Subject: Robot for next season

Dear design office,

We supply toys to a supermarket chain that reviews its range and our terms every year. For next season it wants a remote control humanoid toy robot for children from three years, 100,000 sets a year. It drops toys that come back, so this one must survive rough hands, and our repair desk must be able to open it with a screwdriver.

The robot should walk with a visible stride, slide and turn on flat, hard indoor floors. Its body stays upright, and its arms and head move with the legs. It should reach at least 0.2 m/s and not fall over when it starts or stops hard. It talks, lights up its face and reacts to a hand held in front of its chest. A child can also set the arms by hand, and they stay where they are put. Holding an arm while the robot walks must not break anything.

It may be up to 300 mm tall with its arms down. Robot and remote, with batteries, must weigh less than 650 g together. We need an hour of play from a charge. It charges from the 5 V micro-B USB leads that the chain already sells, and must not play while it charges.

The remote has twenty commands with a key for each, takes AAA cells and is at most 150 x 90 x 25 mm.

The toy must bear a pull of 70 N along an arm, a twist of 0.45 N m on the head and 1.2 N m on a leg about the hip, fore and aft. ISO 8124-1 and IEC 62115 apply.

Our maker is a plastics moulder with hand assembly benches. It has no paint line and no ultrasonic welder.

Kind regards,
Purchasing

**Design reasoning**

**Walking without balancing**

The brief wants something that looks like walking and never falls. I set the height at 270 mm. Real walking puts the weight over one foot at a time. With foot shells 59.6 mm wide, centred 34.5 mm from the middle so that they pass each other, each shell ends 4.7 mm short of the centre line. The body would have to sway at every step, on powered hips and ankles. I drop that. Both feet stay on the floor and roll, and the legs follow them.

Each foot gets its own motor. Both together slide the robot, opposed they turn it, and one running ahead makes the stride. A single motor in the torso would sit high, need shafts through the hips and still need a second drive for turning.

At 0.2 m/s a 24 mm wheel turns at 159 rpm. A size 130 motor gives 9,000 rpm at 0.35 mN m. Two gear stages of 34 and 36 teeth on ten would give 12:1 and 0.9 m/s, too fast, with about 3 mN m at the wheels. Three stages give 34 x 36 x 34 / 1,000 = 41.6:1, so 216 rpm and 0.27 m/s. At 0.7 mN m and 70 % efficiency the wheels get 20 mN m, and I estimate that the tyres slip at 11. Laid across the foot, motor and shaft would take 34.5 mm. Standing in the shin above a crown gear, they fit a gearbox 18.2 mm wide.

If a wheel jams, a resettable fuse limits the motor to about 2.1 mN m, or 61 mN m at the axle. That is 7.2 N at the output gear's 8.5 mm pitch radius. On 3 mm of face at module 0.5, with a form factor of 0.25, the tooth sees 19 MPa. Acetal carries that and runs dry on steel pins.

The idlers stand 30 mm ahead of the knee and the driven wheels 18 mm behind it. With the centre of mass estimated at 110 mm height, above the knees, a start harder than 18/110 = 0.16 g tips the robot back. A roller in the heel, 16.4 mm behind the driven axle and 0.4 mm off the floor, catches it after 1.4 degrees and takes load off the tyres. In a hard stop the driven wheels lose their grip as the heel lifts, so the braking ends by itself.

**Keeping the body level**

If each leg were rigid below the hip, 12 degrees of swing would lift one axle by 48 x sin 12° = 10 mm. So the thigh is a parallelogram: 40 mm between hip and knee, with an acetal link 13 mm behind. Sole and body stay parallel, and the feet part by 2 x 40 x sin 12° = 16.6 mm.

The legs must also swing in opposition, or the body would sink forward over both. An upright acetal rocker does this, with two balls in levers on the thighs. It turns 12.5 degrees each way. Two more balls swing the shoulders by 16.5 degrees, and its top turns the head. Separate motors for arms and head would add three drives and their wires. A tension spring on one lever, stretched 4.7 mm at about 0.85 N/mm, pulls 4 N and closes the stride while the wheels roll.

**What a child does to it**

1.2 N m on a leg is 1.2 / 0.013 = 92 N in the link. At 6 x 4 mm and 40 mm long it buckles at π² x 2,800 x 32 / 40² = 550 N. The 4 mm shaft that carries it stands 12.1 mm out of the pelvis: 92 x 12.1 / 6.3 = 177 MPa, easy for hardened bolt steel.

The head's 0.45 N m passes through the rocker's 5 mm neck at 16 x 450 / (π x 5³) = 18 MPa. The head turns 15 degrees on a rubber ring before it meets its stop.

A 70 N pull along a hanging arm bends the shoulder axle about 15 mm from the arm's pivot: 70 x 15 / 25 = 42 MPa. That is too close to the limit for ABS, so the axle is glass-filled nylon. The moulded lift pivot, taken as a beam over 11 mm, sees about 16 MPa, which ABS bears.

Between rocker and arm sits a toothed clutch under a spring compressed by 4.2 mm, about 10 N. I expect it to slip near 60 mN m, so a child who turns an arm can't force the linkage. If an arm is held while the robot walks, either the clutch or the tyres slip. Lift and elbow hold their pose by O-rings of 1.5 mm cord squeezed into 1.1 mm.

**Shells, colour and power**

At 100,000 a year the shells are injection moulded in ABS, 1.8 mm thick on body and legs and 1.5 mm on the arms. Without a paint line each colour needs its own pieces, so thigh plates, rib trims and toe caps are separate. Without a welder I close the shells with thread-forming screws in wells. Walls get 1 degree of draft. Where the mould halves shut on each other beside a notch, its sides lean 3.5 degrees. Wheel axles are cold-headed and knurled, and battery contacts stamped.

Motors, speaker, cells, pins, rings and screws are bought. Three rechargeable AAA cells in the torso would fill 31.5 x 44.5 x 10.5 mm. A 600 mAh pouch cell takes 32 x 25 x 8 mm and weighs 13 g. It lies behind a screwed cover, away from the rocker. Each motor draws about 0.21 A at 0.35 mN m. With 0.06 A for the electronics and 0.05 A for the lamps that makes 0.53 A, or 1.1 hours before the speaker's share. The charging lead's 5 V also holds the main transistor off, so the toy can't play on its lead.

A radio remote would leave the hand sensing unsolved. One infrared receiver in the chest, between two emitters, serves both. In the remote, twenty separate switches lose to one silicone mat with carbon pills over printed combs. Two AAA cells lie behind the board, under a door with a captive screw.

**Wires, assembly and repair**

Two thin wires run from each motor through a slot in the knee, up the thigh and past the hip. Two more pass through the neck, and the arms have none. Arms and lower legs are built first, each leg round its closed gearbox. Hip frame, shafts, rocker and legs come together in a nest; head, arms and chest follow. The leads are plugged with the back held 50 mm off, and a repairer opens it the same way.

**Against the brief**

- Height: met, 270 mm with the arms down, of 300 allowed.
- Mass: 477 g estimated for the set with cells; to be weighed.
- Speed: 0.27 m/s by calculation against 0.2, met.
- Hard starts and stops: to be tested.
- An hour of play: 1.1 hours without sound; to be tested. The hour leaves the speaker 0.07 A on average; its real share has to be worked out, and the cell enlarged if that is more.
- Charging by micro-B, no play meanwhile: provided for in the circuit; to be tested.
- Remote: met, 132 x 80 x 22.6 mm over the keys, within 150 x 90 x 25, with twenty keys.
- Arm pull, head twist and leg load: the sections worked out above hold; to be tested. The ABS seats of axle and shafts, in shoulder and pelvis, must be worked out first.
- Walking with an upright body, sliding, turning, arms and head that follow the legs, talking, lights, hand sensing, poses that hold, clutch slip and IEC 62115: to be tested, arms and legs only once they are strengthened as below.
- ISO 8124-1: missed, because arms and legs may break when a child pulls across them with 70 N.
- Rough hands: not shown for drops; the shells and joints have to be drop-tested, and thickened where they crack.
- Opening with a screwdriver: met; rib trims, thigh plates and toe caps are glued on, but the screws stay within reach, in the thighs for a 3 mm driver through the plates.

Two weak spots could hurt a child and must go before release. The model still has both. The slim arm neck bears 70 N along the arm, but not across it at the lift stop, where it may snap and leave sharp edges. Neck, lift pivot and shoulder axle have to be sized for that pull at the hand, which may make the shoulder bigger. The legs aren't sized for being prised apart with 70 N: fore and aft at a sole that puts 70 x 82 / 13 = 440 N in the link and about 850 MPa in its shaft. Cross shafts, links, thigh bosses and pelvis walls have to be sized for that pull, and for one sideways.

I accept the other weak spots. At rest, gear friction may leave each leg up to 7 degrees off the middle. The low heel roller ties the toy to flat floors. And 64 screws are a lot of bench work.

design.py (build123d, millimetres) builds the pieces and their assembly, and ends with product, the parts list, where each made piece names the folder of its shop programs. Part 1 of 4:

FILE: design.py
"""Z3 walking and sliding toy robot with its infrared remote."""

import math
from bisect import bisect
from functools import cache
from itertools import accumulate

from build123d import *


# ---------------------------------------------------------------- moulding practice
WALL, THIN = 1.8, 1.5  # large shells, arm shells
DRAFT, RIB_DRAFT = 1.0, 0.7
SHUT_OFF = 3.5  # the sides of a notch in a rim lean so much, because the mould's halves shut on each other there
SEAM = 0.1  # each rim stands back from the split, so that the bosses seat first
SPIGOT, SEAT = 0.8, 1.5  # a boss enters its well's socket; the floor under a screw head
LARGE = dict(d=2.6, length=8, head=4.9, head_h=2.2, pilot=2.0, boss=5.0, well=5.5, tube=7.8)  # TAPPING 2.6x8
SMALL = dict(d=2.2, length=6.5, head=4.2, head_h=1.8, pilot=1.7, boss=4.4, well=4.8, tube=7.0)  # TAPPING 2.2x6.5
LONG = {**SMALL, "length": 8}  # TAPPING 2.2x8
FACE = Plane.XZ  # shells that part front from back: u = x, v = z, w forward
FLANK = Plane.YZ  # shells that part left from right: u = y, v = z, w = x
ALONG = Plane((0, 0, 0), (0, 0, 1), (1, 0, 0))  # lofts from heel to toe: u = z, v forward, w = x
FRONT = OUTER = 1
BACK = INNER = -1
PLAY, GRIP = 0.15, 0.08  # on the diameter: a moulded eye that runs on a pin; a hub on a knurl, which raises its shaft by 0.1 more
CUT = Mode.SUBTRACT


def sin(a):
    return math.sin(math.radians(a))


def cos(a):
    return math.cos(math.radians(a))


def tan(a):
    return math.tan(math.radians(a))


def both(half):
    """An outline that is symmetric about u = 0, from its right half."""
    return [*half, *((-c[0], *c[1:]) for c in reversed(half) if c[0])]


def flipped(corners):
    return [(-c[0], *c[1:]) for c in corners]


def oblong(u0, u1, v0, v1, r=0):
    return [(u0, v0, r), (u1, v0, r), (u1, v1, r), (u0, v1, r)]


def centred(rows):
    """Loft rows (v, half width, ...) as (v, u0, u1, ...)."""
    return [(r[0], -r[1], *r[1:]) for r in rows]


def outline(plane, corners, inset=0.0, w=0.0, lean=0.0):
    """A closed wire through corners (u, v, radius), moved in by inset, at height w + lean * v."""
    p = [Vector(c[0], c[1]) for c in corners]
    way = math.copysign(1, sum(a.cross(b).Z for a, b in zip(p, p[1:] + p[:1])))
    runs = []
    for a, b, c, corner in zip(p[-1:] + p, p, p[1:] + p[:1], corners):
        d1, d2 = (b - a).normalized(), (c - b).normalized()
        n1, n2 = (Vector(-d.Y, d.X) * way for d in (d1, d2))
        tip, run = b + (n1 + n2) * (inset / (1 + n1.dot(n2))), None
        if len(corner) > 2 and corner[2]:
            r = max(corner[2] - inset * math.copysign(1, d1.cross(d2).Z * way), 0.15)
            half = math.acos(d1.dot(d2)) / 2
            run = [tip - d1 * r * math.tan(half), tip + (d2 - d1).normalized() * r * (1 / math.cos(half) - 1), tip + d2 * r * math.tan(half)]
        runs.append([plane.from_local_coords((q.X, q.Y, w + lean * q.Y)) for q in run or [tip]])
    edges = []
    for run, after in zip(runs, runs[1:] + runs[:1]):
        edges += [Edge.make_three_point_arc(*run)] if len(run) > 1 else []
        edges.append(Edge.make_line(run[-1], after[0]))
    return Wire(edges)


def slab(plane, corners, levels, lean=0.0):
    """An outline lofted through levels (w, inset): a drafted extrusion with chamfers."""
    return Solid.make_loft([outline(plane, corners, inset, w, lean) for w, inset in levels], ruled=True)


def pad(plane, corners, w0, w1, inset=0.0, draft=DRAFT):
    """An extrusion that has its outline at w0 and narrows toward w1."""
    return slab(plane, corners, [(w0, inset), (w1, inset + abs(w1 - w0) * tan(draft))])


def rib(plane, corners, tip, root, draft=RIB_DRAFT):
    """An extrusion that has its outline at its tip and widens toward its root."""
    return pad(plane, corners, tip, root, draft=-draft)


def trim(plane, side, corners, inset=0.0, height=40, draft=DRAFT):
    """The drafted prism that gives a half shell its edge; it has its outline at the split."""
    return pad(plane, corners, -3 * side, height * side, inset - 3 * tan(draft), draft)


def notch(plane, side, corners, height):
    """A notch in a rim whose sides lean for the shut-off; at its top it is as wide as a plainly drafted one."""
    return trim(plane, side, corners, -height * (tan(SHUT_OFF) - tan(DRAFT)), height, SHUT_OFF)


def cushion(plane, side, corners, height, edge, inset=0.0):
    """A drafted extrusion with a rounded top edge."""
    block = trim(plane, side, corners, inset, height - inset)
    return block.fillet(edge - inset, block.faces().sort_by(Axis(plane.origin, plane.z_dir * side))[-1].edges())


def rounded(plane, side, room, wall, where=lambda at: True):
    """The room of a half shell, with a radius of half the wall wherever two of its walls meet."""
    room = room.solid()
    return room.fillet(wall / 2, [edge for edge in room.edges() if side * plane.to_local_coords(edge @ 0.5).Z > 0 and where(edge @ 0.5)])


def post(plane, at, d, tip, root, draft=RIB_DRAFT):
    """A round boss, pin or hole of diameter d at its tip that widens toward its root."""
    base, high = Plane(plane.from_local_coords((*at, tip)), plane.x_dir, plane.z_dir * math.copysign(1, root - tip)), abs(root - tip)
    return Solid.make_cone(d / 2, d / 2 + high * tan(draft), high, base) if draft else Solid.make_cylinder(d / 2, high, base)


def bore(plane, at, d, w0, w1):
    return post(plane, at, d, w0, w1, 0)


def hole(plane, at, d, mouth, floor):
    """A cored hole of diameter d at its mouth that narrows toward its floor."""
    return post(plane, at, d, mouth, floor, -RIB_DRAFT)


def turned(profile, origin=(0, 0, 0), axis=(0, 0, 1), seam=(1, 0, 0)):
    """A profile (radius, height, corner radius) revolved about an axis."""
    with BuildPart() as part:
        with BuildSketch(Plane(origin, seam, Vector(seam).cross(Vector(axis)))):
            add(Face(outline(Plane.XY, profile)))
        revolve(axis=Axis(origin, axis))
    return part.part.solid()


def lead_in(plane, at, d, mouth, way, size=0.3):
    """The chamfer at the mouth of a bore that runs that way."""
    return turned([(0, -0.1), (d / 2 + size + 0.1, -0.1), (d / 2 - 0.2, size + 0.2), (0, size + 0.2)], plane.from_local_coords((*at, mouth)), plane.z_dir * way, plane.x_dir)


def fused(first, *others):
    return first.fuse(*others) if others else first


def flowing(rows, count):
    """Rows at even steps, on curves that pass through the given ones and never overshoot them."""
    steps = [math.hypot(b[0] - a[0], max(abs(q - p) for p, q in zip(a[1:4], b[1:4]))) for a, b in zip(rows, rows[1:])]
    rates = [[(q - p) / h for p, q in zip(a, b)] for a, b, h in zip(rows, rows[1:], steps)]
    slopes = [rates[0], *([2 * p * q / (p + q) if p * q > 0 else 0 for p, q in zip(a, b)] for a, b in zip(rates, rates[1:])), rates[-1]]
    run, out = [0, *accumulate(steps)], []
    for i in range(count):
        s = run[-1] * i / (count - 1)
        k = min(bisect(run, s), len(steps)) - 1
        t, h = (s - run[k]) / steps[k], steps[k]
        out.append([(1 + 2 * t) * (1 - t) ** 2 * a + t * (1 - t) ** 2 * h * p + t * t * (3 - 2 * t) * b + t * t * (t - 1) * h * q
                    for a, b, p, q in zip(rows[k], rows[k + 1], slopes[k], slopes[k + 1])])
    return out


def shrunk(rows, inset):
    """The rows of the surface that lies inset inside the given one (outside, if negative)."""
    fine, out = flowing(rows, 240), []
    first, last, way, pick = fine[0][0], fine[-1][0], math.copysign(1, inset), min if inset > 0 else max
    for row in fine[::3] + fine[-1:]:
        v = row[0] + 0.97 * inset * (first + last - 2 * row[0]) / (last - first)
        near = [(r, way * math.sqrt(inset ** 2 - (r[0] - v) ** 2)) for r in fine if abs(r[0] - v) < abs(inset)] or [(row, inset)]
        u0, u1, high = -pick(-r[1] - k for r, k in near), pick(r[2] - k for r, k in near), pick(r[3] - k for r, k in near)
        if u1 - u0 > 1.6 and high > 0.8:
            out.append([v, u0, u1, high, row[4]])
    return out


def arch(v, u0, u1, high, n, base, slope):
    """Half a section: an arch of fullness n (2 is an ellipse) that leans in by slope."""
    middle, half, lean = (u0 + u1) / 2, (u1 - u0) / 2, min(slope * abs(high), 0.3 * (u1 - u0))
    turns = [k * 0.9 for k in range(201)]
    rise = [abs(sin(t)) ** (2 / n) if 0 < t < 180 else 0 for t in turns]
    fine = [(middle + (half - lean * r) * math.copysign(abs(cos(t)) ** (2 / n), cos(t)), v, base + (high - base) * r) for t, r in zip(turns, rise)]
    run = [0, *accumulate(math.dist(a, b) for a, b in zip(fine, fine[1:]))]
    spots = [(bisect(run, s := run[-1] * k / 12) - 1, s) for k in range(1, 12)]
    points = [fine[0], *(tuple(a + (b - a) * (s - run[i]) / (run[i + 1] - run[i]) for a, b in zip(fine[i], fine[i + 1])) for i, s in spots), fine[-1]]
    ways = [Vector(-lean, 0, way * high).normalized() * (run[-1] / 12) for way in (1, -1)]
    return Wire([Edge.make_spline([Vector(p) for p in points], ways, parameters=list(range(13)), scale=False), Edge.make_line(fine[-1], fine[0])])


def gable(v, u0, u1, high, bevel, base, slope):
    """Half a section with flat sides and a bevel along each edge."""
    lean, eaves = slope * abs(high), high - math.copysign(0.65 * bevel, high)
    return Wire.make_polygon([(u1, v, base), (u1 - lean, v, eaves), (u1 - bevel, v, high), (u0 + bevel, v, high), (u0 + lean, v, eaves), (u0, v, base)])


def hull(plane, side, rows, inset=0.0, section=arch, count=18):
    """A smooth half body through rows (v, u0, u1, height on the plus side, height on the minus side, fullness or bevel)."""
    rows = [(r[0], r[1], r[2], r[3 if side > 0 else 4], r[5] - (0.55 * inset if section is gable else 0)) for r in rows]
    rows = flowing(shrunk(rows, inset) if inset else rows, count)
    near = [(rows[max(k - 1, 0)], rows[min(k + 1, count - 1)]) for k in range(count)]
    steep = [min(math.hypot(1, max(abs(b[1] - a[1]), abs(b[2] - a[2])) / (b[0] - a[0])), 4) for a, b in near]
    return Solid.make_loft([plane * section(v, u0, u1, side * high, n, -side * (1 + 0.2 * inset), tan(1.5) * k) for (v, u0, u1, high, n), k in zip(rows, steep)])


def ceiling(room, plane, side, at):
    """How far the room of a half shell reaches from the split at a place."""
    hits = room.find_intersection_points(Axis(plane.from_local_coords((*at, 0)), plane.z_dir * side))
    return max((side * plane.to_local_coords(point).Z for point, _ in hits), default=0)


def panel(plane, side, base, raised, corners, high, bevel=None):
    """A panel that stands high above the body base: the body raised, within an outline whose bevelled edge follows the surface."""
    runs = [(a, b, math.ceil(math.dist(a[:2], b[:2]) / 8)) for a, b in zip(corners, corners[1:] + corners[:1])]
    fine = [tuple(p + (q - p) * k / count for p, q in zip(a[:2], b[:2])) for a, b, count in runs for k in range(count)]
    skirt, foot, top, tip = ([tuple(edge @ 0)[:2] for edge in outline(Plane.XY, fine, inset).edges()] for inset in (-(bevel or high) - 0.5, -(bevel or high), 0.2, 0.6))
    lows = [max(ceiling(base, plane, side, at) - 0.3, -1) for at in foot]
    highs = [max(ceiling(raised, plane, side, at) + 0.3, low + 1) for at, low in zip(top, lows)]
    rings = [(skirt, [-3] * len(fine)), (foot, lows), (top, highs), (tip, [40] * len(fine))]
    return raised & Solid.make_loft([Wire.make_polygon([plane.from_local_coords((*at, side * w)) for at, w in zip(*ring)]) for ring in rings], ruled=True)


def half_shell(plane, side, skin, room, inside=()):
    """The skin less its room, with bosses and ribs standing in it, cut off at the seam."""
    with BuildPart() as part:
        add(skin)
        add(pad(plane, oblong(-150, 150, -150, 150), -20 * side, SEAM * side, draft=0), mode=CUT)
        add(room.cut(*inside) if inside else room, mode=CUT)
    return part.part


def bosses(plane, side, spots, screw):
    """Screw bosses, for the room of the half that the screws bite into."""
    return [post(plane, at, screw["boss"], -3 * side, 40 * side) for at in spots]


def spigots(plane, side, spots, screw):
    return [post(plane, at, screw["boss"] - 0.3, -SPIGOT * side, 0.5 * side, 5) for at in spots]


def pilots(plane, side, spots, screw, room, mouth=-SPIGOT):
    """Pilot holes, cored down to the wall."""
    return [hole(plane, at, screw["pilot"] + 0.1, (mouth - 1) * side, min(ceiling(room, plane, side, at), mouth + 10 * screw["pilot"]) * side) for at in spots]


def tubes(plane, side, spots, screw):
    """The walls of screw wells, for the room of the half that the heads bear on."""
    return [post(plane, at, screw["tube"], -5 * side, 40 * side) for at in spots]


def wells(plane, side, spots, screw, level=0.0):
    """Each well with its clearance hole and the socket that locates the boss."""
    floor, free, socket = level + SPIGOT, screw["d"] / 2 + 0.15, screw["boss"] / 2
    profile = [(0, level - 1), (socket + 0.1, level - 1), (socket - 0.05, floor), (free, floor), (free, floor + SEAT),
               (screw["well"] / 2, floor + SEAT), (screw["well"] / 2 + 40 * tan(RIB_DRAFT), 42), (0, 42)]
    return [turned(profile, plane.from_local_coords((*at, 0)), plane.z_dir * side, plane.y_dir) for at in spots]


def mirrored(piece):
    with BuildPart() as part:
        add(piece.mirror(Plane.YZ))
    return part.part


# ---------------------------------------------------------------- skeleton
LEG_X, KNEE_Z, THIGH_LENGTH = 34.5, 82, 40
LINK_Y = 13  # the levelling link lies this far behind hip and knee
SHOULDER, SHOULDER_TILT = (50, 79), 18  # lift centre from the hip axis; the swing axis rises outward
HEAD_Z = 114  # ear axis above the hip axis
LIFT_AT, ELBOW, WRIST, KNUCKLE = (-1.6, -2.5), (-2.5, -30), (2.5, -36), (3.8, -23.3)  # each from the joint before it
HIP_SWING, HEAD_SLIP, LIFT_RANGE, ELBOW_RANGE, GRIP_OPEN = 12, 15, (13, 118), 90, 40
STRIDE, LIFT, ELBOW_BEND, WRIST_TURN = 5, 13, {1: 66, -1: 53}, 12
PIVOT, RING_CORD = 5, 1.5  # friction pivots, each with an O-ring 5 x 1.5
RING_GAP, RING_SEAT = 1.1, 1.2  # its room: along the axis at lift and elbow, round the peg at neck and wrist

# ---------------------------------------------------------------- head, from the ear axis
SKULL_ROWS = centred([(-22, 16.5, 13.5, 12, 2.8), (-17, 18.9, 17, 17, 2.8), (-10, 19.5, 19.5, 20, 2.8), (0, 19.8, 20.5, 21.5, 2.8), (10, 21, 21, 21.5, 2.8), (15, 20.3, 20.5, 21, 2.6), (22, 16, 17, 17, 2.4)])
HELMET_ROWS = centred([(2, 20.5, 27.5, 24, 2), (12, 22.7, 27.5, 25, 2.1), (16, 24.3, 26.5, 25, 2.1), (18.6, 23.4, 25.3, 24.4, 2.1), (22.6, 19.7, 22.5, 22, 2.1),
                       (27.6, 13.6, 17, 17, 2), (31, 8.5, 11, 11, 2), (33, 3.8, 5, 5, 2), (33.5, 1.2, 1.6, 1.6, 2)])
CHIN_ROWS = centred([(-26, 12.3, 22.5, 0, 11.4), (-19, 12.7, 24.8, 0, 11.8), (-12.7, 13, 26.3, 0, 12.1), (-9, 13, 24, 0, 12.1), (-3, 13, 22.5, 0, 12.1)])
VISOR_ROWS = centred([(-13, 19, 20.5, 0, 2.1), (-4, 20, 22.5, 0, 2.1), (3, 21, 23.8, 0, 2.1), (14, 21.5, 22.5, 0, 2.1)])
SKULL_EDGE = oblong(-30, 30, -18.8, 19)
BROW = both([(0, 5.3), (16.5, 10.7), (27, 12.5), (27, 40)])
CREST = both([(0, 8), (6.9, 10.8), (9.4, 18.3), (15.4, 32.2), (12.6, 33.6), (4.3, 17.7), (0, 15.9)])
CHIN = both([(0, -22.5), (10.5, -18), (11.8, -6.2), (0, -9.1)])
CHEEK = [(13.5, -0.6), (17, -0.6), (16.7, -5), (13.6, -17), (9.5, -17), (9.6, -5.6)]
VISOR = both([(0, -8.7), (10.5, -5.3), (15.3, 0.6), (16.4, 10.3), (0, 4.9)])
VISOR_RIDGE = both([(0.3, -7.6), (0.3, 2.2), (12, 7.2), (12, 8), (0, 4.1)])
VISOR_BACK, VISOR_FLANGE, VISOR_WALL = 6, 1.2, 1.3
EAR_D, EAR_X, EAR_DISC_D, EAR_STEM = 25, 26.2, 15, 4
NECK_D, NECK_FLANGE_D, NECK_END, NECK_WIRES = 19.2, 22.4, -27.3, 6.6
HEAD_SCREWS = [(-11, 21), (11, 21)]
JAW_SCREWS = [(-12.3, -12.5), (12.3, -12.5)]
EYE_SCREWS = [(0, 13), (0, -12.6)]
EYE_BOARD = both([(3.5, -15.8), (3.5, -7.5), (13.5, -4), (13.5, 10), (3.5, 10), (3.5, 16.2)])
BOARD = 1.2  # all four boards

# ---------------------------------------------------------------- torso, from the hip axis
CHEST_ROWS = centred([(32, 35.5, 22.8, 22.8, 3), (42, 37.5, 24, 24, 3), (52, 40.2, 24, 24.8, 3.2), (60, 41, 24, 25, 3.5), (75, 39, 22.5, 25, 3.6), (84, 35, 19.8, 23.3, 3.2), (89, 28, 17, 21, 2.8), (93, 18, 13, 17, 2.6)])
SHIELD_ROWS = centred([(42, 50, 27, 0, 2), (52, 50, 28.4, 0, 2), (60, 50, 28.7, 0, 2), (72, 50, 27.3, 0, 2), (83, 50, 24, 0, 2), (88, 50, 19.5, 0, 2), (93, 50, 11, 0, 2)])
WAIST_ROWS = centred([(4, 27.5, 19.6, 20.6, 3), (20, 28, 20, 21.5, 3), (26, 27.9, 20.2, 22, 3), (33, 31.6, 20.6, 22, 3), (41, 34.8, 21.2, 22, 3), (56, 36, 21.8, 22.4, 3)])
PELVIS_ROWS = centred([(-15.5, 26, 4, 4, 3.5), (-11.5, 26, 10.5, 10.5, 3.5), (-6, 26, 15.6, 15.6, 3.5), (0, 26, 18, 18, 3.5), (8, 26, 18.8, 19, 3.5), (25, 26, 19, 19.5, 3.5)])
SEAT_ROWS = centred([(-15.5, 26, 0, 4, 3.5), (-11.5, 26, 0, 11.5, 3.8), (-6, 26, 0, 18, 4.4), (0, 26, 0, 20.6, 4.5), (8, 26, 0, 20.4, 4.2), (17, 26, 0, 19.4, 3.5), (25, 26, 0, 19.4, 3.5)])  # the back of the pelvis
COLLAR_ROWS = centred([(84, 24.6, 0, 21, 2.6), (91, 24, 0, 20, 2.6), (98, 23.3, 0, 19, 2.6)])
TORSO_TOP, PELVIS_X, BELT_Z, BELT_PROUD = 90.3, 22.4, (15, 21), 2.4
SHOULDER_FACE = 14  # from the lift centre, along the swing axis
CHEST_EDGE = both([(9.7, 47), (16.6, 36), (46.5, 44.5), (31.6, TORSO_TOP)])
SHIELD = both([(15.4, 49.6), (30, 62.4), (22, 86.4)])
PELVIS_EDGE = both([(0, -13.9), (8, -13.1), (14.5, -11.4), (PELVIS_X, -11.2), (PELVIS_X, 22)])
COLLAR_EDGE = both([(26, 85), (26, 90), (21.5, 93), (14, 94.6)])
STERNUM = both([(4.8, 50), (7.6, 55), (7.4, 66), (9.9, 82.2), (6.3, 82.2), (5.4, 77.2)])
NECKLINE = both([(6, 84.4), (12, 85.3), (17.5, 87), (17.5, 88.3)])
ABDOMEN_BANDS = [(oblong(-14.3, 14.3, 31.6, 44), 0.7), (oblong(-16.3, 16.3, 38.4, 50), 1.4)]  # outline, height
ABDOMEN_PLATES = [(both([(6.3, 29.4), (9.1, 33.4), (9.1, 38.4)]), 22.7), (oblong(-3.2, 3.2, 21.8, 30), 21.5)]  # outline, its face from the split
APRON = both([(9, 8.4), (12.2, 13.4), (19.2, 13.4), (11.6, 25.8), (6.6, 26.4), (4.6, 15.6)])
BUCKLE = both([(8.4, 9.3), (11.4, 12.8), (9, 16.4)])
CODPIECE = both([(7.8, -4), (14.2, 0.4), (14.2, 10.8)])
RIB_TRIM = [(17.6, 34.9), (15.8, 30.2), (23.9, 27), (42, 24), (42, 42.6), (19, 35.9)]
RIB_FACET = [(19.2, 33.2), (18.2, 31.2), (24.2, 28.8), (27, 28.6), (30.5, 36.6)]
TRIM_PROUD, TRIM_PEGS = 2.0, [(20.5, 31.5), (26, 33.5)]
SENSOR_Z, SENSOR_PITCH, SENSOR_D, SENSOR_FACE = 60, 10.2, 6.5, 28
WINDOW_PLATE, WINDOW_LEG_X, LENS = (23, 24.2), 15.7, 1.2
BUTTON, BUTTON_Z, BUTTON_FACE, BUTTON_SEAT = both([(3.2, 36.4, 0.8), (4.1, 46.2, 0.8)]), 41.3, 26, 19
SWITCH, SWITCH_HEIGHT, SWITCH_TRAVEL = (4.2, 3.2, 1.8), 2.5, 0.15  # tactile switch PTS810
BUTTON_GAP = 0.3  # between stem and switch, so that no tolerance holds it pressed
BUTTON_TRAVEL = BUTTON_GAP + SWITCH_TRAVEL
SLEEVE = (3, 4, 11)  # bore, outside, length; it keeps an emitter from shining straight into the receiver
SENSOR_BOARD, SENSOR_BOARD_W, SENSOR_SCREWS = both([(7.5, 37.8, 1), (7.5, 43.2, 1), (18, 43.2, 1), (18, 67, 1)]), 15.5, [(-14.4, 50.5), (14.4, 50.5)]
MAIN_BOARD = [(-10, 17.5, 1), (-10, 14.4, 1), (-1, 14.4, 1), (-1, 17.5, 1), (21, 17.5, 1), (21, 59.5, 1), (-21, 59.5, 1), (-21, 17.5, 1)]
MAIN_BOARD_Y, MAIN_SCREWS = 13, [(-16, 36), (16, 36), (-5.5, 17.7)]
CHARGE_PORT, CHARGE_HOLE = (-5.5, 25.5), (8.6, 3.6)  # a USB micro-B socket fills this hole in the back
SLIDE_SWITCH, SWITCH_SLOT, SWITCH_DISH, DISH_FLOOR = (5, 25.5), (4.8, 2.4), (9, 6.4), (17.8, 19)  # the on-off slider stands in a closed dish
SPEAKER_Z, SPEAKER_D, SPEAKER_Y, SPEAKER_SCREWS = 66, 28, (16.6, 21.1), [(-19.5, 66), (19.5, 66)]
SPEAKER_PAD = (10, 7, 2)  # foam
CLAMP_Y = SPEAKER_Y[0] - 0.7 * SPEAKER_PAD[2]  # the clamp squeezes it by 30 %
SPEAKER_TAGS = (8.5, 1.5)  # above its axis, behind its magnet
CELL, CELL_Z, CELL_W, CELL_PAD = (32, 8, 25), 23.5, 15.2, 2  # pouch cell 802530 with its protection circuit; the foam lets it swell
CELL_PAD_Z, COVER_W, COVER_SCREWS = 26, (7.1, 5.9), [(x, z) for x in (-11.5, 11.5) for z in (7.6, 39.4)]  # the cover shuts the cell off from the linkage
TORSO_SCREWS = [(-17.5, 82), (17.5, 82), (-30, 46), (30, 46), (0, -8.3)]

# ---------------------------------------------------------------- stride linkage
# Sized for a child's 70 N pull along a limb, 0.45 N m twist of the head and 1.2 N m on a leg, which puts 92 N in its levelling link.
# 70 N fore and aft at a sole put 440 N in the link, which buckles at 550 N without its guides, and 850 MPa in its shaft.
SHAFT_D, SHAFT_LENGTH, SHAFT_COLLAR, FRAME_X = 4, 80, (5.6, 1), 12  # each shaft is pressed in up to its collar
FRAME_PEGS, FRAME_Y, HIP_WIRES_Y = [(FRONT, -1), (FRONT, 7), (BACK, 7)], 9, 10  # side, height; the motor leads pass in front of the hip
LEVER_X, LEVER_HUB_D, LEVER_SCREWS = (17.2, 20.2), 13, [(0, 4.4), (0, -4.4)]
LEVER_PEGS, LEVER_PEG_D = [(4.7, 0), (-4.7, 0)], 2.8  # they carry the stride's torque into the thigh
BALL_D, HIP_BALL, ARM_BALL = 4, (18.7, 19), (19, 54.2)
JOURNAL_D, FRAME_TOP, FRAME_SOCKET, NECK_RIB = 4, 10, 5.5, (84.7, 86.5)
SPINE, BLADE, NECK_RING_Z = 4, (10, 3.5), 93
LEVER_TOP, SPRING_POST, HOOK_GAP, SPRING_LENGTH = 25.5, (20.8, 39.4), 0.5, 11.7  # a screw clamps the upper hook to the post
CRANK_HUB_D, CRANK_X, CRANK_ARM = 14, (-21.3, -18.5), 14
CLUTCH_D, CLUTCH_TEETH, CLUTCH_LIFT, DOG = 15, 12, 0.8, 1.8
AXLE_D, AXLE_FLATS, AXLE_KEY, AXLE_HEAD, AXLE_END, WASHER = 6.4, 4.8, 8, (11, 1.6), -31.3, 0.8

# ---------------------------------------------------------------- arm
SHOULDER_BASE = -13.5
SHOULDER_EDGE = [(SHOULDER_BASE, -14.4, 2.7), (12, -10.8, 12), (12, 10.8, 12), (SHOULDER_BASE, 14.4, 2.7)]
SHOULDER_CREST = [(-11.5, 13), (0, 15, 2), (3, 13.8), (5, 9.5), (-11.5, 11)]
SHOULDER_DEPTH, SHOULDER_BOSS_D, SHOULDER_DOME_D, SHOULDER_SCREWS = 12, 21, 12.6, [(-9.6, 10)]
ARM_HUB_D, ARM_NECK_D = 13, 10
UPPER_ARM_ROWS = [(-40, -10, 9, 9.6, 10.8, 3), (-24, -10, 10, 10, 11.2, 3), (-19.3, -11.2, 10, 10, 11.2, 3), (-17.3, -9.2, 8.6, 8.4, 9.2, 3.4), (-14.3, -5.9, 5.9, 5.9, 5.9, 3), (-12, -5.6, 5.6, 5.6, 5.6, 2.8)]
UPPER_ARM_EDGE = [(-13, -14.2), (-13, -23.2), (-9.2, -23.2), (-9.2, -36.8, 6.7), (13, -36.8), (13, -14.2)]
FORK_Z, FORK_X, TONGUE_X, UPPER_ARM_SCREWS = -23.6, 5.2, 5, [(0, -19.2)]
FOREARM_ROWS = [(-4, -6.5, 11.3, 10, 9.6, 3), (-8, -6.7, 11.5, 11.5, 10, 4), (-17, -7, 12, 12, 10.7, 4.3), (-22, -7, 12, 11.6, 10, 4.3), (-28, -6, 11, 10.3, 7.4, 4), (-35, -5, 10, 7.8, 6.9, 3.3), (-39, -4.6, 9.6, 7, 6.7, 3)]
ELBOW_TONGUE = [(-6.3, 6.3, 6.3), (10.6, 6.3, 5), (10.6, -11), (-6.3, -11)]
FOREARM_SCREWS = [(2.5, -13), (2.5, -22.5)]
WRIST_D, WRIST_FLANGE_D, WRIST_RING_Z = 7, 9.4, 4.7
PALM = [(7.5, -0.3, 3), (13.2, -12, 7), (10.5, -19.3, 2), (-0.6, -19.3), (-1.3, -11.3, 5), (-7.3, -8.3, 2.5), (-8, -0.3, 2)]
HAND_PLATE, HAND_PLATE_Y = [(8.4, -3.6), (10.6, -4.4), (14.3, -12, 7), (12.5, -16.9), (10.2, -17.6)], 8.2
PALM_LUG = [(9, -16), (7.1, -26.7, 3.2), (0.5, -26.7, 3.2), (0, -16)]
FINGER_ROOM = [(16, -19.7), (-6, -19.7), (-6, -32), (16, -32)]
THUMB = [(-6.2, -3), (-14.8, -6.5, 2), (-15.8, -13.3, 2), (-13.4, -19.2, 1), (-10.6, -18, 1), (-11.5, -13, 1), (-10.8, -9.6, 1), (-5.2, -6.8)]
THUMB_JOINTS = [((-15.6, -8.6), (-10, -10.4)), ((-16, -14.4), (-10.6, -13.4))]  # each groove from the back of the thumb to its inside
PALM_DEPTH, THUMB_Y, FINGER_ROOT_Y, PALM_SCREWS, PIN_D = 11.8, (3.5, 10.6), 8.5, [(4.8, -10.5)], 2
FINGER = [(4, -27.1), (3.4, -29.3), (-2.5, -29.8), (-7.2, -28.9, 4), (-10.6, -25.6, 1.2), (-8.8, -22.4, 1.2), (-5.6, -24.8, 3), (-0.8, -25.4), (1.4, -26.7)]
PHALANX = [(-1.1, -26.5), (-1.5, -30.3), (-5.9, -29.7), (-6.4, -26.2)]
FINGER_ROOT = [(-0.6, -19.8), (5.1, -19.8, 3.5), (8.5, -22.7), (8.5, -24), (4.6, -28), (-2, -28.2), (-2, -25.8), (-0.7, -23.5)]
FINGERS, FINGER_PITCH = 4, 5.5
KNUCKLE_PIN, KNUCKLE_GAP = 22, 0.7  # the pin's length; the room of an O-ring 2 x 1

# ---------------------------------------------------------------- thigh, from the hip on the seam
THIGH_ROWS = [(-40, -16, 21.3, 14.8, 18.3, 3.2), (-37.5, -17.7, 23, 16.4, 19.9, 3.2), (-34.5, -19, 24.3, 17.6, 21.3, 3.2), (-26, -18.7, 23.6, 16, 21, 3.1), (-16, -18, 22.6, 14, 20.6, 3), (-5, -17, 21.5, 11.8, 19, 2.9),
              (3, -15.3, 20.3, 10.2, 18, 2.8), (9, -11.5, 15.8, 8.6, 17, 2.7), (12.5, -6.5, 9, 5.4, 16, 2.6), (14.2, -2, 2.6, 2, 15, 2.5)]
THIGH_EDGE, THIGH_INSIDE, PELVIS_ROOM, SCOOP_ANGLE = oblong(-30, 30, -37.5, 13.9), 11.4, 16.2, 10
THIGH_FLAT = both([(0, -PELVIS_ROOM, 40), (30, 30 * tan(SCOOP_ANGLE) - PELVIS_ROOM), (30, 30)])  # the torso shells slide in over it
THIGH_PLATE = both([(5, -28), (10.3, -22), (9.6, 3.6), (5.6, 8.4)])
PLATE_SEAT, PLATE_LEAN, PLATE_HEIGHT = 9.6, -0.2, 5
PLATE_WALL, PEG_ROOT = 1.4, 0.5
GATE_RELIEF = oblong(-1.5, 1.5, -28.7, -27, 0.3)  # in the seat, for the gate mark on the plate's lower end
THIGH_SCREWS, DRIVER_D = [(0, -10.5), (0, -23)], 3.2  # captive under the plate, which lets a 3 mm driver through
PLUG_WINDOW = oblong(-11.8, -7, -3.5, 3.5, 0.4)  # passes the motor's PH plug, 4.5 x 5.8
KNEE_DISC_D, KNEE_DISC_X, KNEE_TONGUE_X, KNEE_PIN_D = 17, {OUTER: 19.6, INNER: 23.6}, {OUTER: 9, INNER: 11.5}, 8
KNEE_MOUTH = oblong(-11.5, 20.9, -42, -34.8)
LINK_EYE_D, LINK_WIDTH, LINK_THICK, LINK_PIN = 8.4, 6, 4, 16
LINK_PLAY, LINK_GUIDES = 0.1, (-8.2, -29)  # its eyes leave the body half a degree of pitch each way; heights of the ribs that guide it

# ---------------------------------------------------------------- lower leg, from the floor under the knee on the seam
SHIN_ROWS = [(13, -18, 22, 17.5, 15.5, 2.6), (27, -20.5, 24.5, 21.7, 19, 2.6), (37, -21, 25.5, 25, 23.3, 2.6), (43, -20.3, 25.5, 24.5, 23.8, 2.6), (53, -18.3, 24.8, 19.5, 23, 2.7),
             (63, -17.5, 23.6, 16.7, 21.3, 2.9), (72.5, -19, 23.4, 18, 20, 3.1), (76, -17.6, 22.6, 17, 19, 3.1), (81, -14, 20.3, 14.4, 16.4, 3.1)]
INSTEP_ROWS = [(v, 14 - top, top, half, half, n) for v, top, half, n in [
    (-38.6, 9.5, 3, 2.4), (-37, 16, 11, 2.6), (-34, 22.5, 16.8, 2.9), (-28, 28.5, 22, 3), (-22, 31, 24.6, 3), (-10, 33, 27.2, 2.6), (10, 36, 27.8, 2.3),
    (23, 35.8, 26.8, 2.3), (32, 30.3, 24, 2.4), (39, 25, 19.4, 2.4), (43, 19.5, 14.6, 2.4), (45.2, 14.5, 8.8, 2.3), (46, 10, 3, 2.2)]]
WELT_ROWS = [(-2, -47.4, 40, 29.8, 29.8, 2.6), (8, -47.4, 40, 29.8, 29.8, 2.6), (11, -46.8, 39.6, 29.5, 29.5, 2.6), (15, -44, 37.5, 28.4, 28.4, 2.6)]
SOLE_Z, WELT_Z, SHIN_TOP = 2, 11.5, 78.5
KNEE_TONGUE = [(-9, 71), (19.4, 71), (19.4, 88, 4), (-9, 89, 6)]
KNEE_SLOT = oblong(-6.6, 22, 83.9, 95)
ANKLE, ANKLE_D, ANKLE_X = (3, 28.5), 27, {OUTER: 29.3, INNER: 28.1}
SHIN_PANEL, SHIN_PANEL_DEPTH = [(-30, 61), (-17, 59.8), (-14.5, 57.2), (-12, 51), (-10, 42), (-13, 28), (-30, 28)], 0.5
INSTEP_BLOCK = [(-27.4, 25), (-25, 42.5, 1.5), (-21, 44), (-12, 44), (-12, 25)]
INSTEP_STUD = [(-23.9, 24), (-22, 41.5, 1.5), (-19, 42.8), (-10, 42.8), (-10, 24)]
TOE_CAP = [(-55, SOLE_Z), (-5, SOLE_Z), (-5, 12.9), (-13, 13.4), (-28, 24), (-36, 36), (-55, 36)]
TOE_CAP_PROUD, TOE_PEGS = 1.5, [(-10.5, 7), (-26, 16.5)]
TOE_GROOVES, GROOVE = [(5.5, 16.5, 25.5), (13.5, 16, 23.5), (20, 15, 20.5)], (2.8, 0.35)  # x, from z to z; width, depth
INSTEP_STRAP = [(-14, 14.4), (-27.8, 24.1), (-35.8, 36.1), (-30, 42), (-22.5, 30), (-18, 28.5), (-12, 18.5)]
BOOT_SCREWS = [(-13.2, 65), (-35.5, 17.3), (19.2, 50)]
SOLE = both([(0, -19.4), (20.5, -19), (20.5, 27), (17, 31.4), (0, 31.8)])  # x, y
SOLE_OPENING = both([(0, -18.6), (18.9, -17.4), (18.9, 27.4), (16.7, 30), (0, 31)])  # under the plate; its ends lean for the shut-off
SOLE_PLATE_Z, SOLE_WINDOW = (4.15, 5.6), oblong(-16.4, 16.4, 7.3, 28.7, 1.2)

# ---------------------------------------------------------------- foot drive
MODULE, SHIFT, BACKLASH = 0.5, 0.35, 0.08
PINION, CROWN, CLUSTER, OUTPUT = 10, 34, 36, 34  # teeth
RATIO = CROWN * CLUSTER * OUTPUT / PINION ** 3
WHEEL_D, RIM_D, WHEEL_X, WHEEL_WEB, HUB_FLOOR = 24, 19, (9.8, 15.8), 1.4, 1
AXLE_LENGTH = 2 * (WHEEL_X[1] - HUB_FLOOR)  # it bottoms in the blind hubs of both wheels
GEAR_SEAT_D, AXLE_COLLAR, IDLER_WAIST_D = 2.4, (3.4, 0.7), 2.6  # the output gear clears a wheel's knurl and stops on the collar; the idlers stop on their axle's waist
BEAD = [(0, 2.2), (0.5, 2.7), (0.5, 3.3), (0, 3.8)]  # a ring on the rim, which keeps the tyre on
IDLER_D, IDLER_X, IDLER_WIDTH, IDLER_AXLE_LENGTH = 14, 9.2, 4, 28
DRIVE_AXLE, IDLER_AXLE = (18, WHEEL_D / 2), (-30, IDLER_D / 2)
HEEL_D, HEEL_WIDTH, HEEL_Y, HEEL_GAP = 7.5, 7, 34.4, 0.4  # a hard start rocks the foot 1.4 degrees, onto this roller, which then unloads the tyres
HEEL_AXLE, HEEL_HUB = (HEEL_Y, HEEL_D / 2 + HEEL_GAP), 0.4  # its hub stands proud, so that the gate mark runs free
CLUSTER_ANGLE, CROWN_ANGLE = 150, 120  # from each axis to the next
CLUSTER_AT = tuple(a + MODULE * (PINION + OUTPUT) / 2 * f(CLUSTER_ANGLE) for a, f in zip(DRIVE_AXLE, (cos, sin)))
CROWN_AT = tuple(a + MODULE * (PINION + CLUSTER) / 2 * f(CROWN_ANGLE) for a, f in zip(CLUSTER_AT, (cos, sin)))
CROWN_X, CLUSTER_X, OUTPUT_X = (-4.6, -3.3, 1.6), (-1.2, 1.3, 5.3), (2.1, 5.1, 6.7)  # back, face, end of hub or pinion
CROWN_D, CROWN_HUB, CROWN_TIP, CROWN_PAD_GAP = MODULE * CROWN + 1.7, (3.9, 5.2), -2.2, 0.08  # hub and a pad behind the mesh keep the crown upright; past the hub, the lid's boss seats its pin
PINION_LENGTH = 5  # on the shaft, which bottoms in it
MOTOR_Y, MOTOR_Z, MOTOR_LENGTH, MOTOR_SHAFT, MOTOR_TAG_Y = CROWN_AT[0], 44, 25, 9.5, 7  # motor 130
GEARBOX_X, GEARBOX_WALL, GEAR_PIN = (7.7, 9.1), 1.25, 16
GEARBOX_EDGE, GEARBOX_CORNER, BULKHEAD_Z = 1.95, 2.2, (MOTOR_Z - 1.5, MOTOR_Z - 0.15)  # outside radii, which leave 0.7 and more inside
GEARBOX = [(-9, 6, GEARBOX_CORNER), (8, 6, 0.7), (11.8, 1.4, 3), (24.2, 1.4, 3), (29, 7, 3), (29, 17, 3), (19, 30, 0.7), (19, 40.5, GEARBOX_CORNER), (14.5, 45, 0.7),
           (14.5, 70.5, GEARBOX_CORNER), (-9, 70.5, GEARBOX_CORNER)]
CROWN_FLOAT = {-1: 0.03, 1: 0.25}  # the pinion pushes it back, so its end play lies in front
GEARBOX_SCREWS, GEARBOX_PEGS = [(-4.8, 10.3), (14.8, 36.5), (-4.8, 39.6)], [(0, 24), (2.7, 56)]

# ---------------------------------------------------------------- remote, from its middle on the seam
REMOTE = oblong(-66, 66, -40, 40, 5)
REMOTE_DEPTH = {FRONT: 8, BACK: 13.3}
PANEL, PANEL_DEPTH = oblong(-51, 51, -28, 27, 5), 0.7
GRIP_PAD = [(30.5, -42), (34, -33.8, 1), (58, -33.8, 1), (65, -42)]
DIMPLES = [(52.5, 28.6, 2.4), (53, 32.8, 1.3), (56.3, 30.2, 1.3)]
PAD_X, PAD_Z, KEY_FACE, KEY_PITCH = 29.4, 8, 9.3, 17
PAD_UP = both([(5.5, 6.7, 0.6), (11.7, 11.6, 0.6), (10.3, 14.2, 0.6)])
PAD_SIDE = [(7.8, -4.6, 0.6), (13.5, -9.1, 0.6), (17, -5.8, 0.6), (17, 5.8, 0.6), (13.5, 9.1, 0.6), (7.8, 4.6, 0.6)]
PAD_KEYS = [oblong(-5.2, 5.2, -4.3, 4.3, 0.8), PAD_UP, [(u, -v, r) for u, v, r in PAD_UP], PAD_SIDE, flipped(PAD_SIDE)]
KEYS = [*([(x + u, PAD_Z + v, r) for u, v, r in key] for x in (-PAD_X, PAD_X) for key in PAD_KEYS),
        both([(8.7, 10, 0.6), (9.8, 12.3, 0.6), (7.3, 17.6, 0.6)]), both([(0, -1.8, 0.6), (8.6, 2, 0.6), (8.6, 5.5, 0.6), (7.3, 7.4, 0.6)]),
        both([(6.8, -14.7, 0.6), (9.3, -9.9, 0.6), (8, -8.3, 0.6)]), *(oblong(x - 6.8, x + 6.8, -14.7, -8.5, 0.8) for x in (-25.5, 25.5)),
        *(oblong(k * KEY_PITCH - 6.8, k * KEY_PITCH + 6.8, -23.4, -17.2, 0.8) for k in range(-2, 3))]
KEY_SPOTS = [tuple((min(c[i] for c in key) + max(c[i] for c in key)) / 2 for i in (0, 1)) for key in KEYS]
PILL, KEY_TRAVEL, KEY_UNDERSIDE = (3.5, 0.6), 0.4, 5  # carbon contact pills
MAT, MAT_W, MAT_PEGS = oblong(-50, 50, -27, 26, 4), (4.4, 5.45), [(-45, -12), (45, -12)]
REMOTE_BOARD = both([(51, -28), (51, 27), (8, 27), (8, 33)])
BOARD_RESTS = [(x, z) for x in (-40, -14, 14, 40) for z in (-21, 20)]
REMOTE_SCREWS = [(x, z) for x in (-58, 58) for z in (-32, 32)]
BAY_X, BAY_Z, BAY_FLOOR, AAA_Z, AAA_W = 25.5, 11.2, 1.35, 5.6, 6.6  # two AAA cells, 10.5 x 44.5
DOOR_X, DOOR_THICK, DOOR_SCREW, DOOR_CUP = 36, 1.4, (-31, 0), 2
DOOR, DOOR_HOOKS, HOOK = oblong(-DOOR_X, DOOR_X, -13.5, 13.5, 2), (-7, 7), (5, 2.2, 1.3)  # each hook's width, reach and thickness
M2 = dict(d=2, length=6, head=4, head_h=1.6, flats=4, nut=1.6)  # ISO7045 M2x6 in an ISO4032 nut
RETAINER, NUT_FLOOR = (4.5, 0.5), 2  # the washer that keeps the screw in the door; from the door's cup to the nut
STAKE = dict(d=6.4, hole=2.8, head=0.5, collar=0.85)  # a collar on the nut's post, heat-staked into a head over the nut
STRIP, CONTACT_HEIGHT, TONGUE, TONGUE_ANGLE = 0.3, 10.3, (4, 2.6), 30
AAA_LENGTH, PLUS_X = 44.3, BAY_X - 1.7  # a plus pole meets its tongue behind the keepers, where a cell put in the wrong way round can't reach
PLUS_CONTACT, MINUS_CONTACT, BRIDGE_CONTACT = ([0], 4.7), ([], 4.7), ([AAA_Z], BAY_Z - 0.15)  # tongues, half width
REMOTE_AT, REMOTE_YAW = (72.5, -67.5), 4

# ---------------------------------------------------------------- leads and sockets
# Every lead runs pin 1 to pin 1, and the boards at both its ends take their nets from this one list.
# The speaker's plug has a third, empty way, so that it can't go into the lamps' socket, which would put direct current through it.
LEADS = {"cell": ["BAT", "GND"], "left motor": ["MLF", "ML2"], "right motor": ["MRF", "MR2"], "speaker": ["SPK+", "SPK-", None], "eyes": ["VCC", "EYES"],
         "sensor": ["+3V3", "GND", "IR_L", "IR_R", "IR_IN", "WAKE"], "remote": ["VCC", "GND"]}
SERIES = {"XH upright": (2.5, 9.8, 0), "PH": (2, 2.4, 6.2), "PicoBlade": (1.25, 1.7, 4.4), "PicoBlade upright": (1.25, 5.7, 0), "PicoBlade SMD": (1.25, 1.7, 5)}  # pitch, height of the wires, pins to mouth
MOTOR_SOCKET_X = 13.4  # the stride levers swing past these sockets, with room for the legs' end play
SOCKETS = {  # by board and lead: series, mouth, the way that it faces (an upright one: its key), side of the board
    ("main", "cell"): ("XH upright", (-15.5, 44), (-1, 0), FRONT), ("main", "sensor"): ("PicoBlade upright", (14, 45), (1, 0), FRONT),
    ("main", "left motor"): ("PH", (MOTOR_SOCKET_X, 17.5), (0, -1), FRONT), ("main", "right motor"): ("PH", (-MOTOR_SOCKET_X, 17.5), (0, -1), FRONT),
    ("main", "speaker"): ("PicoBlade", (2.4, 59.5), (0, 1), FRONT), ("main", "eyes"): ("PicoBlade", (-5, 59.5), (0, 1), FRONT),
    ("sensor", "sensor"): ("PicoBlade upright", (-8.3, 49), (-1, 0), BACK), ("eye", "eyes"): ("PicoBlade", (7, -0.7), (0, -1), BACK),
    ("remote", "remote"): ("PicoBlade SMD", (49.5, 8), (1, 0), BACK)}


def pin_row(board, lead):
    """Where the wires leave a socket, from pin 1 on: (u, v) on its board."""
    series, (u, v), (du, dv), side = SOCKETS[board, lead]
    steps = [(k - (len(LEADS[lead]) - 1) / 2) * SERIES[series][0] * side for k in range(len(LEADS[lead]))]
    return [(u - dv * step, v + du * step) for step in steps]


# ================================================================ head
@cache
def head_form(side, inset):
    """Skull, helmet, chin guard, ear pods and neck."""
    seam = FACE.z_dir * -side
    pod = [(0, 15), (EAR_D / 2 - inset, 15), (EAR_D / 2 - inset, EAR_X - 0.6 - inset, 4 - inset), (0, EAR_X - inset)]
    neck = turned(oblong(0, NECK_D / 2 - inset, NECK_END - 1, -15), seam=seam) & trim(FACE, side, oblong(-20, 20, NECK_END, 0), inset)
    parts = [hull(FACE, side, HELMET_ROWS, inset) & trim(FACE, side, BROW, inset), neck, *(turned(pod, axis=(s, 0, 0), seam=seam) for s in (1, -1))]
    if side == FRONT:
        parts.append(hull(FACE, side, CHIN_ROWS, inset, gable, 12) & trim(FACE, side, CHIN, inset))
    return fused(skull(side, inset) & trim(FACE, side, SKULL_EDGE, inset), *parts)


def neck_ways():
    """Where rocker, friction ring, wires and ear stems pass between the head shells."""
    ring, seat = NECK_RING_Z - HEAD_Z, PIVOT / 2 + RING_SEAT
    stub = [(0, ring - 3), (PIVOT / 2 + 0.1, ring - 3), (PIVOT / 2 + 0.1, ring - 1.1), (seat, ring - 1), (seat, ring + 1), (PIVOT / 2 + 0.1, ring + 1.1), (PIVOT / 2 + 0.1, ring + 3), (0, ring + 3)]
    return [turned(stub), bore(Plane.XY, (NECK_WIRES, 0), 2.2, NECK_END - 1, NECK_END + 3), *(bore(FLANK, (0, 0), EAR_STEM + 0.2, s * 22, s * 28) for s in (1, -1))]


def blade_notch(side):
    """Its floor stops the head after HEAD_SLIP degrees each way."""
    depth = BLADE[0] / 2 * sin(HEAD_SLIP) + BLADE[1] / 2 * cos(HEAD_SLIP)
    return trim(FACE, side, oblong(-5.8, 5.8, NECK_END - 1, NECK_END + 3), height=depth + 0.02)


def visor_opening():
    return pad(FACE, VISOR, 4, 32, -0.15, 0.5)


def skull(side, inset):
    return hull(FACE, side, SKULL_ROWS, inset, count=12)


def cheeks():
    cheek = panel(FACE, FRONT, skull(FRONT, 0), skull(FRONT, -1.4), CHEEK, 1.4, 0.7)
    return [cheek, cheek.mirror(Plane.YZ)]

def head_half(side, reliefs, inside):
    flange = [(NECK_D / 2 - 0.5, NECK_END + 0.2), (NECK_FLANGE_D / 2, NECK_END + 0.4), (NECK_FLANGE_D / 2, NECK_END + 1.4), (NECK_D / 2 - 0.5, NECK_END + 1.6)]
    crest = panel(FACE, side, hull(FACE, side, HELMET_ROWS), hull(FACE, side, HELMET_ROWS, -1.1), CREST, 1.1, 0.8)
    ring = NECK_RING_Z - HEAD_Z
    bearing = rib(FACE, oblong(-4.9, 4.9, ring - 1.9, ring + 1.9), -1.5 * side, 26 * side)
    with BuildPart() as part:
        add(half_shell(FACE, side, fused(head_form(side, 0), crest, turned(flange, seam=FACE.z_dir * -side), *reliefs), head_form(side, WALL), [bearing, *inside]))
        add([*neck_ways(), blade_notch(side)], mode=CUT)
    return part.part


@cache
def make_head_front():
    room, screws = head_form(FRONT, WALL), HEAD_SCREWS + JAW_SCREWS
    posts = [post(FACE, at, SMALL["boss"], VISOR_BACK + VISOR_FLANGE, 35) for at in EYE_SCREWS]
    with BuildPart() as part:
        add(head_half(FRONT, cheeks(), [*bosses(FACE, FRONT, screws, SMALL), *posts]))
        add(spigots(FACE, FRONT, screws, SMALL))
        add([visor_opening(), *pilots(FACE, FRONT, screws, SMALL, room), *pilots(FACE, FRONT, EYE_SCREWS, SMALL, room, VISOR_BACK)], mode=CUT)
    return part.part


@cache
def make_head_back():
    screws = HEAD_SCREWS + JAW_SCREWS
    with BuildPart() as part:
        add(head_half(BACK, [], tubes(FACE, BACK, screws, SMALL)))
        add(wells(FACE, BACK, screws, SMALL), mode=CUT)
    return part.part


def visor_form(inset):
    return hull(FACE, FRONT, VISOR_ROWS, inset, count=8) & pad(FACE, VISOR, VISOR_BACK + 0.4 - 2 * inset, 32, inset + 0.05, 0.6)


def make_visor():
    with BuildPart() as part:
        add(pad(FACE, both([(3, EYE_SCREWS[1][1] - 3, 2), (3, EYE_SCREWS[0][1] + 3, 2)]), VISOR_BACK, VISOR_BACK + VISOR_FLANGE))  # screw ears
        add(visor_form(0))
        add(panel(FACE, FRONT, hull(FACE, FRONT, VISOR_ROWS, count=8), hull(FACE, FRONT, VISOR_ROWS, -0.4, count=8), VISOR_RIDGE, 0.4, 0.5) & pad(FACE, VISOR, VISOR_BACK + 2, 32, 0.15, 0.6))
        add([rounded(FACE.offset(VISOR_BACK), FRONT, visor_form(VISOR_WALL), VISOR_WALL), *(bore(FACE, at, SMALL["d"] + 0.3, 0, 9) for at in EYE_SCREWS)], mode=CUT)
    return part.part


def make_ear_disc():
    r, stem = EAR_DISC_D / 2, EAR_STEM / 2
    with BuildPart() as part:
        with BuildSketch(Plane.XZ):
            with BuildLine():
                Polyline((r, 1), (r, 0.15), (stem, 0.05), (stem, -WALL - 0.2), (4, -WALL - 0.25), (4, -WALL - 1.3), (0, -WALL - 1.4), (0, 2.1))
                RadiusArc((0, 2.1), (r, 1), 26.5)
            make_face()
        revolve(axis=Axis.Z)
    return part.part


# ================================================================ torso
def on_swing_axis(corners, s):
    """Points given along and across the swing axis from the lift centre, as (x, z) of the torso."""
    return [(s * (SHOULDER[0] + a * cos(SHOULDER_TILT) - b * sin(SHOULDER_TILT)), SHOULDER[1] + a * sin(SHOULDER_TILT) + b * cos(SHOULDER_TILT)) for a, b, *_ in corners]


@cache
def waist(side, inset):
    return hull(FACE, side, WAIST_ROWS, inset, count=14)


@cache
def pelvis(side, inset):
    return hull(FACE, side, PELVIS_ROWS if side == FRONT else SEAT_ROWS, inset, count=14)


@cache
def shield(inset):
    return hull(FACE, FRONT, SHIELD_ROWS, inset, count=14)


@cache
def torso_form(side, inset):
    """Chest, breastplate, waist, belt and pelvis."""
    parts = [waist(side, inset) & trim(FACE, side, oblong(-45, 45, BELT_Z[0] + 1, 52), inset),
             waist(side, inset - BELT_PROUD) & trim(FACE, side, oblong(-45, 45, *BELT_Z), inset),
             pelvis(side, inset) & trim(FACE, side, PELVIS_EDGE, inset)]
    if side == FRONT:
        parts.append(shield(inset) & slab(FACE, SHIELD, [(-3, inset - 3.3), (18 - inset / 2, inset - 2.9), (31 - inset / 2, inset + 2.6)]))
    return fused(hull(FACE, side, CHEST_ROWS, inset) & trim(FACE, side, CHEST_EDGE, inset), *parts)


def torso_ways(side):
    """Notches in the seam for neck, shoulder cranks and hip hubs; the motor wires pass in front of a hub, and the link shaft bears behind it."""
    ways = [bore(Plane.XY, (0, 0), NECK_D + 0.4, NECK_RIB[1] + 0.5, TORSO_TOP + 2), bore(Plane.XY, (0, 0), PIVOT + 0.2, NECK_RIB[0] - 1, NECK_RIB[1] + 1)]
    half, depth = (1.9, HIP_WIRES_Y) if side == FRONT else (SHAFT_D / 2 + 0.05, LINK_Y)
    roof = half * (1 - tan(SHUT_OFF)) + 0.02  # the notch keeps its width where the shaft bears
    for s in (1, -1):
        swing = Plane((s * SHOULDER[0], 0, SHOULDER[1]), (0, side, 0), (s * cos(SHOULDER_TILT), 0, sin(SHOULDER_TILT)))
        ways += [bore(swing, (0, 0), CRANK_HUB_D + 0.3, -20, -12), bore(FLANK, (0, 0), LEVER_HUB_D + 0.3, s * 18, s * 25),
                 rib(FACE, oblong(s * 18.5, s * 24.5, -roof, roof), (depth + half) * side, -3 * side, SHUT_OFF)]
    return ways


def torso_ribs(side):
    """Crank bearings, the rocker's upper bearing, the link shaft's bearings and the sockets of the hip frame."""
    ribs = [rib(FACE, on_swing_axis(oblong(CRANK_X[1] + 0.25, -15, -9, 9), s), -5 * side, 30 * side) for s in (1, -1)]
    ribs.append(rib(FACE, oblong(-4.2, 4.2, NECK_RIB[0] + 0.3, NECK_RIB[1] - 0.1), -5 * side, 30 * side))
    ribs += [rib(FACE, oblong(s * 19.2, s * 24, -3.8, 3.8), 2.3 - LINK_Y, -30) for s in (1, -1) if side == BACK]
    return ribs + [post(FACE, (0, z), 5.4, (FRAME_Y + 0.1) * side, 30 * side) for s, z in FRAME_PEGS if s == side]


def frame_sockets(side):
    return [hole(FACE, (0, z), 3.2, (FRAME_Y - 0.5) * side, 15.5 * side) for s, z in FRAME_PEGS if s == side]


def button_hole():
    return pad(FACE, BUTTON, 17, 32, -0.33, RIB_DRAFT)


def buckle_pocket(grow=0.0):
    """Cores out the buckle from inside."""
    return pad(FACE, oblong(-8, 8, 11, 18.5, 1), 15, 20.4 + grow, -grow)


def chest_windows():
    """Three countersunk sensor holes joined by slots, the button's hole and the holes of the rib trims' pegs."""
    r = SENSOR_D / 2 + 0.15
    sunk = [(0, 20), (r, 20), (r, SENSOR_FACE - 0.4), (r + 2.6, SENSOR_FACE + 2), (0, SENSOR_FACE + 2)]
    return [*(turned(sunk, (k * SENSOR_PITCH, 0, SENSOR_Z), FACE.z_dir, (0, 0, 1)) for k in (-1, 0, 1)),
            pad(FACE, oblong(-SENSOR_PITCH, SENSOR_PITCH, SENSOR_Z - 0.75, SENSOR_Z + 0.75), 21, 32, draft=0), button_hole(),
            *(bore(FACE, (s * x, z), 2.5, 8, 26) for x, z in TRIM_PEGS for s in (1, -1))]


@cache
def make_torso_front():
    room = torso_form(FRONT, WALL)
    reliefs = [*(panel(FACE, FRONT, shield(0), shield(-0.6), edge, 0.6) for edge in (STERNUM, NECKLINE)), panel(FACE, FRONT, waist(FRONT, -0.8), waist(FRONT, -3), APRON, 2.2, 1),
               panel(FACE, FRONT, waist(FRONT, -0.8), waist(FRONT, -3.6), BUCKLE, 2.8, 0.6),
               panel(FACE, FRONT, pelvis(FRONT, 0), pelvis(FRONT, -1.5), CODPIECE, 1.5, 1), *(panel(FACE, FRONT, waist(FRONT, 0.7 - high), waist(FRONT, -high), edge, 0.7) for edge, high in ABDOMEN_BANDS),
               *(slab(FACE, edge, [(12, -0.8), (face - 1.1, -0.6), (face, 0.3)]) for edge, face in ABDOMEN_PLATES)]
    x, low, high = CELL[0] / 2 + 0.4, CELL_Z - CELL[2] / 2 - 0.3, CELL_Z + CELL[2] / 2 + 0.3
    cell_pocket = [*(rib(FACE, oblong(s * x, s * (x + 1.2), 20.5, 29), 9.6, 28) for s in (1, -1)),
                   *(rib(FACE, oblong(s * 6, s * 15, z, z + 1.25), COVER_W[0] + 0.2, 28) for s in (1, -1) for z in (low - 1.25, high)),
                   *(rib(FACE, oblong(s * u, s * (u + 1.4), CELL_PAD_Z - 7.5, CELL_PAD_Z + 7.5), CELL_W + CELL_PAD, 28) for s in (1, -1) for u in (0.7, 3.5, 6.3)),
                   *(post(FACE, at, SMALL["boss"], COVER_W[0], 35) for at in COVER_SCREWS)]
    inside = [*bosses(FACE, FRONT, TORSO_SCREWS, LARGE), *torso_ribs(FRONT), *cell_pocket, *(post(FACE, at, SMALL["boss"], SENSOR_BOARD_W, 35) for at in SENSOR_SCREWS),
              *(post(FACE, (s * WINDOW_LEG_X, SENSOR_Z), 2.6, WINDOW_PLATE[1], 35) for s in (1, -1)), pad(FACE, BUTTON, 26, BUTTON_SEAT, -1.8),
              post(FACE, SPRING_POST, SMALL["boss"], HOOK_GAP / 2, 35)]
    with BuildPart() as part:
        add(half_shell(FACE, FRONT, fused(torso_form(FRONT, 0), *reliefs), room, inside))
        add(spigots(FACE, FRONT, TORSO_SCREWS, LARGE))
        add([*torso_ways(FRONT), *frame_sockets(FRONT), *chest_windows(), buckle_pocket(), *pilots(FACE, FRONT, TORSO_SCREWS, LARGE, room),
             *pilots(FACE, FRONT, SENSOR_SCREWS, SMALL, room, SENSOR_BOARD_W), *pilots(FACE, FRONT, [SPRING_POST], SMALL, room, HOOK_GAP / 2),
             *pilots(FACE, FRONT, COVER_SCREWS, SMALL, room, COVER_W[0])], mode=CUT)
    return part.part


def collar(inset):
    return hull(FACE, BACK, COLLAR_ROWS, inset, count=5)


def around(at, size, grow=0.0):
    (u, v), (du, dv) = at, (length / 2 + grow for length in size)
    return oblong(u - du, u + du, v - dv, v + dv, 0.5 + grow)


def back_windows():
    """Speaker slots, the charge port and the slider's slot."""
    slots = [oblong(-half, half, SPEAKER_Z + dz - 0.7, SPEAKER_Z + dz + 0.7, 0.6) for dz, half in ((-8, 7), (-4, 10), (0, 11), (4, 10), (8, 7))]
    return [pad(FACE, edge, -17, -30, draft=0) for edge in (*slots, around(CHARGE_PORT, CHARGE_HOLE), around(SLIDE_SWITCH, SWITCH_SLOT))]


def switch_dish(grow=0.0):
    """Sunk until its floor lies over the switch."""
    return rib(FACE, around(SLIDE_SWITCH, SWITCH_DISH, grow), grow - DISH_FLOOR[1], -30, DRAFT)


@cache
def make_torso_back():
    room, at = torso_form(BACK, WALL), (0, SPEAKER_Z)
    stand_up = (collar(0) & trim(FACE, BACK, COLLAR_EDGE)) - collar(WALL)
    shelf = collar(WALL / 2) & rib(FACE, oblong(-26, 26, TORSO_TOP - 1, TORSO_TOP + 0.1), 3, -25)
    speaker_ring = post(FACE, at, SPEAKER_D + 2.8, -SPEAKER_Y[1] + 2, -30) - bore(FACE, at, SPEAKER_D + 0.3, -15, -SPEAKER_Y[1]) - bore(FACE, at, SPEAKER_D - 2.4, -15, -31)
    inside = [*tubes(FACE, BACK, TORSO_SCREWS, LARGE), *torso_ribs(BACK), speaker_ring, switch_dish(DISH_FLOOR[1] - DISH_FLOOR[0]),
              *(post(FACE, p, SMALL["boss"], -MAIN_BOARD_Y, -35) for p in MAIN_SCREWS),
              *(post(FACE, p, SMALL["boss"], -CLAMP_Y, -35) for p in SPEAKER_SCREWS)]
    with BuildPart() as part:
        add(half_shell(FACE, BACK, fused(torso_form(BACK, 0), stand_up, shelf), room, inside))
        add([*torso_ways(BACK), *frame_sockets(BACK), *back_windows(), switch_dish(), *wells(FACE, BACK, TORSO_SCREWS, LARGE),
             *pilots(FACE, BACK, MAIN_SCREWS, SMALL, room, MAIN_BOARD_Y), *pilots(FACE, BACK, SPEAKER_SCREWS, SMALL, room, CLAMP_Y)], mode=CUT)
    return part.part
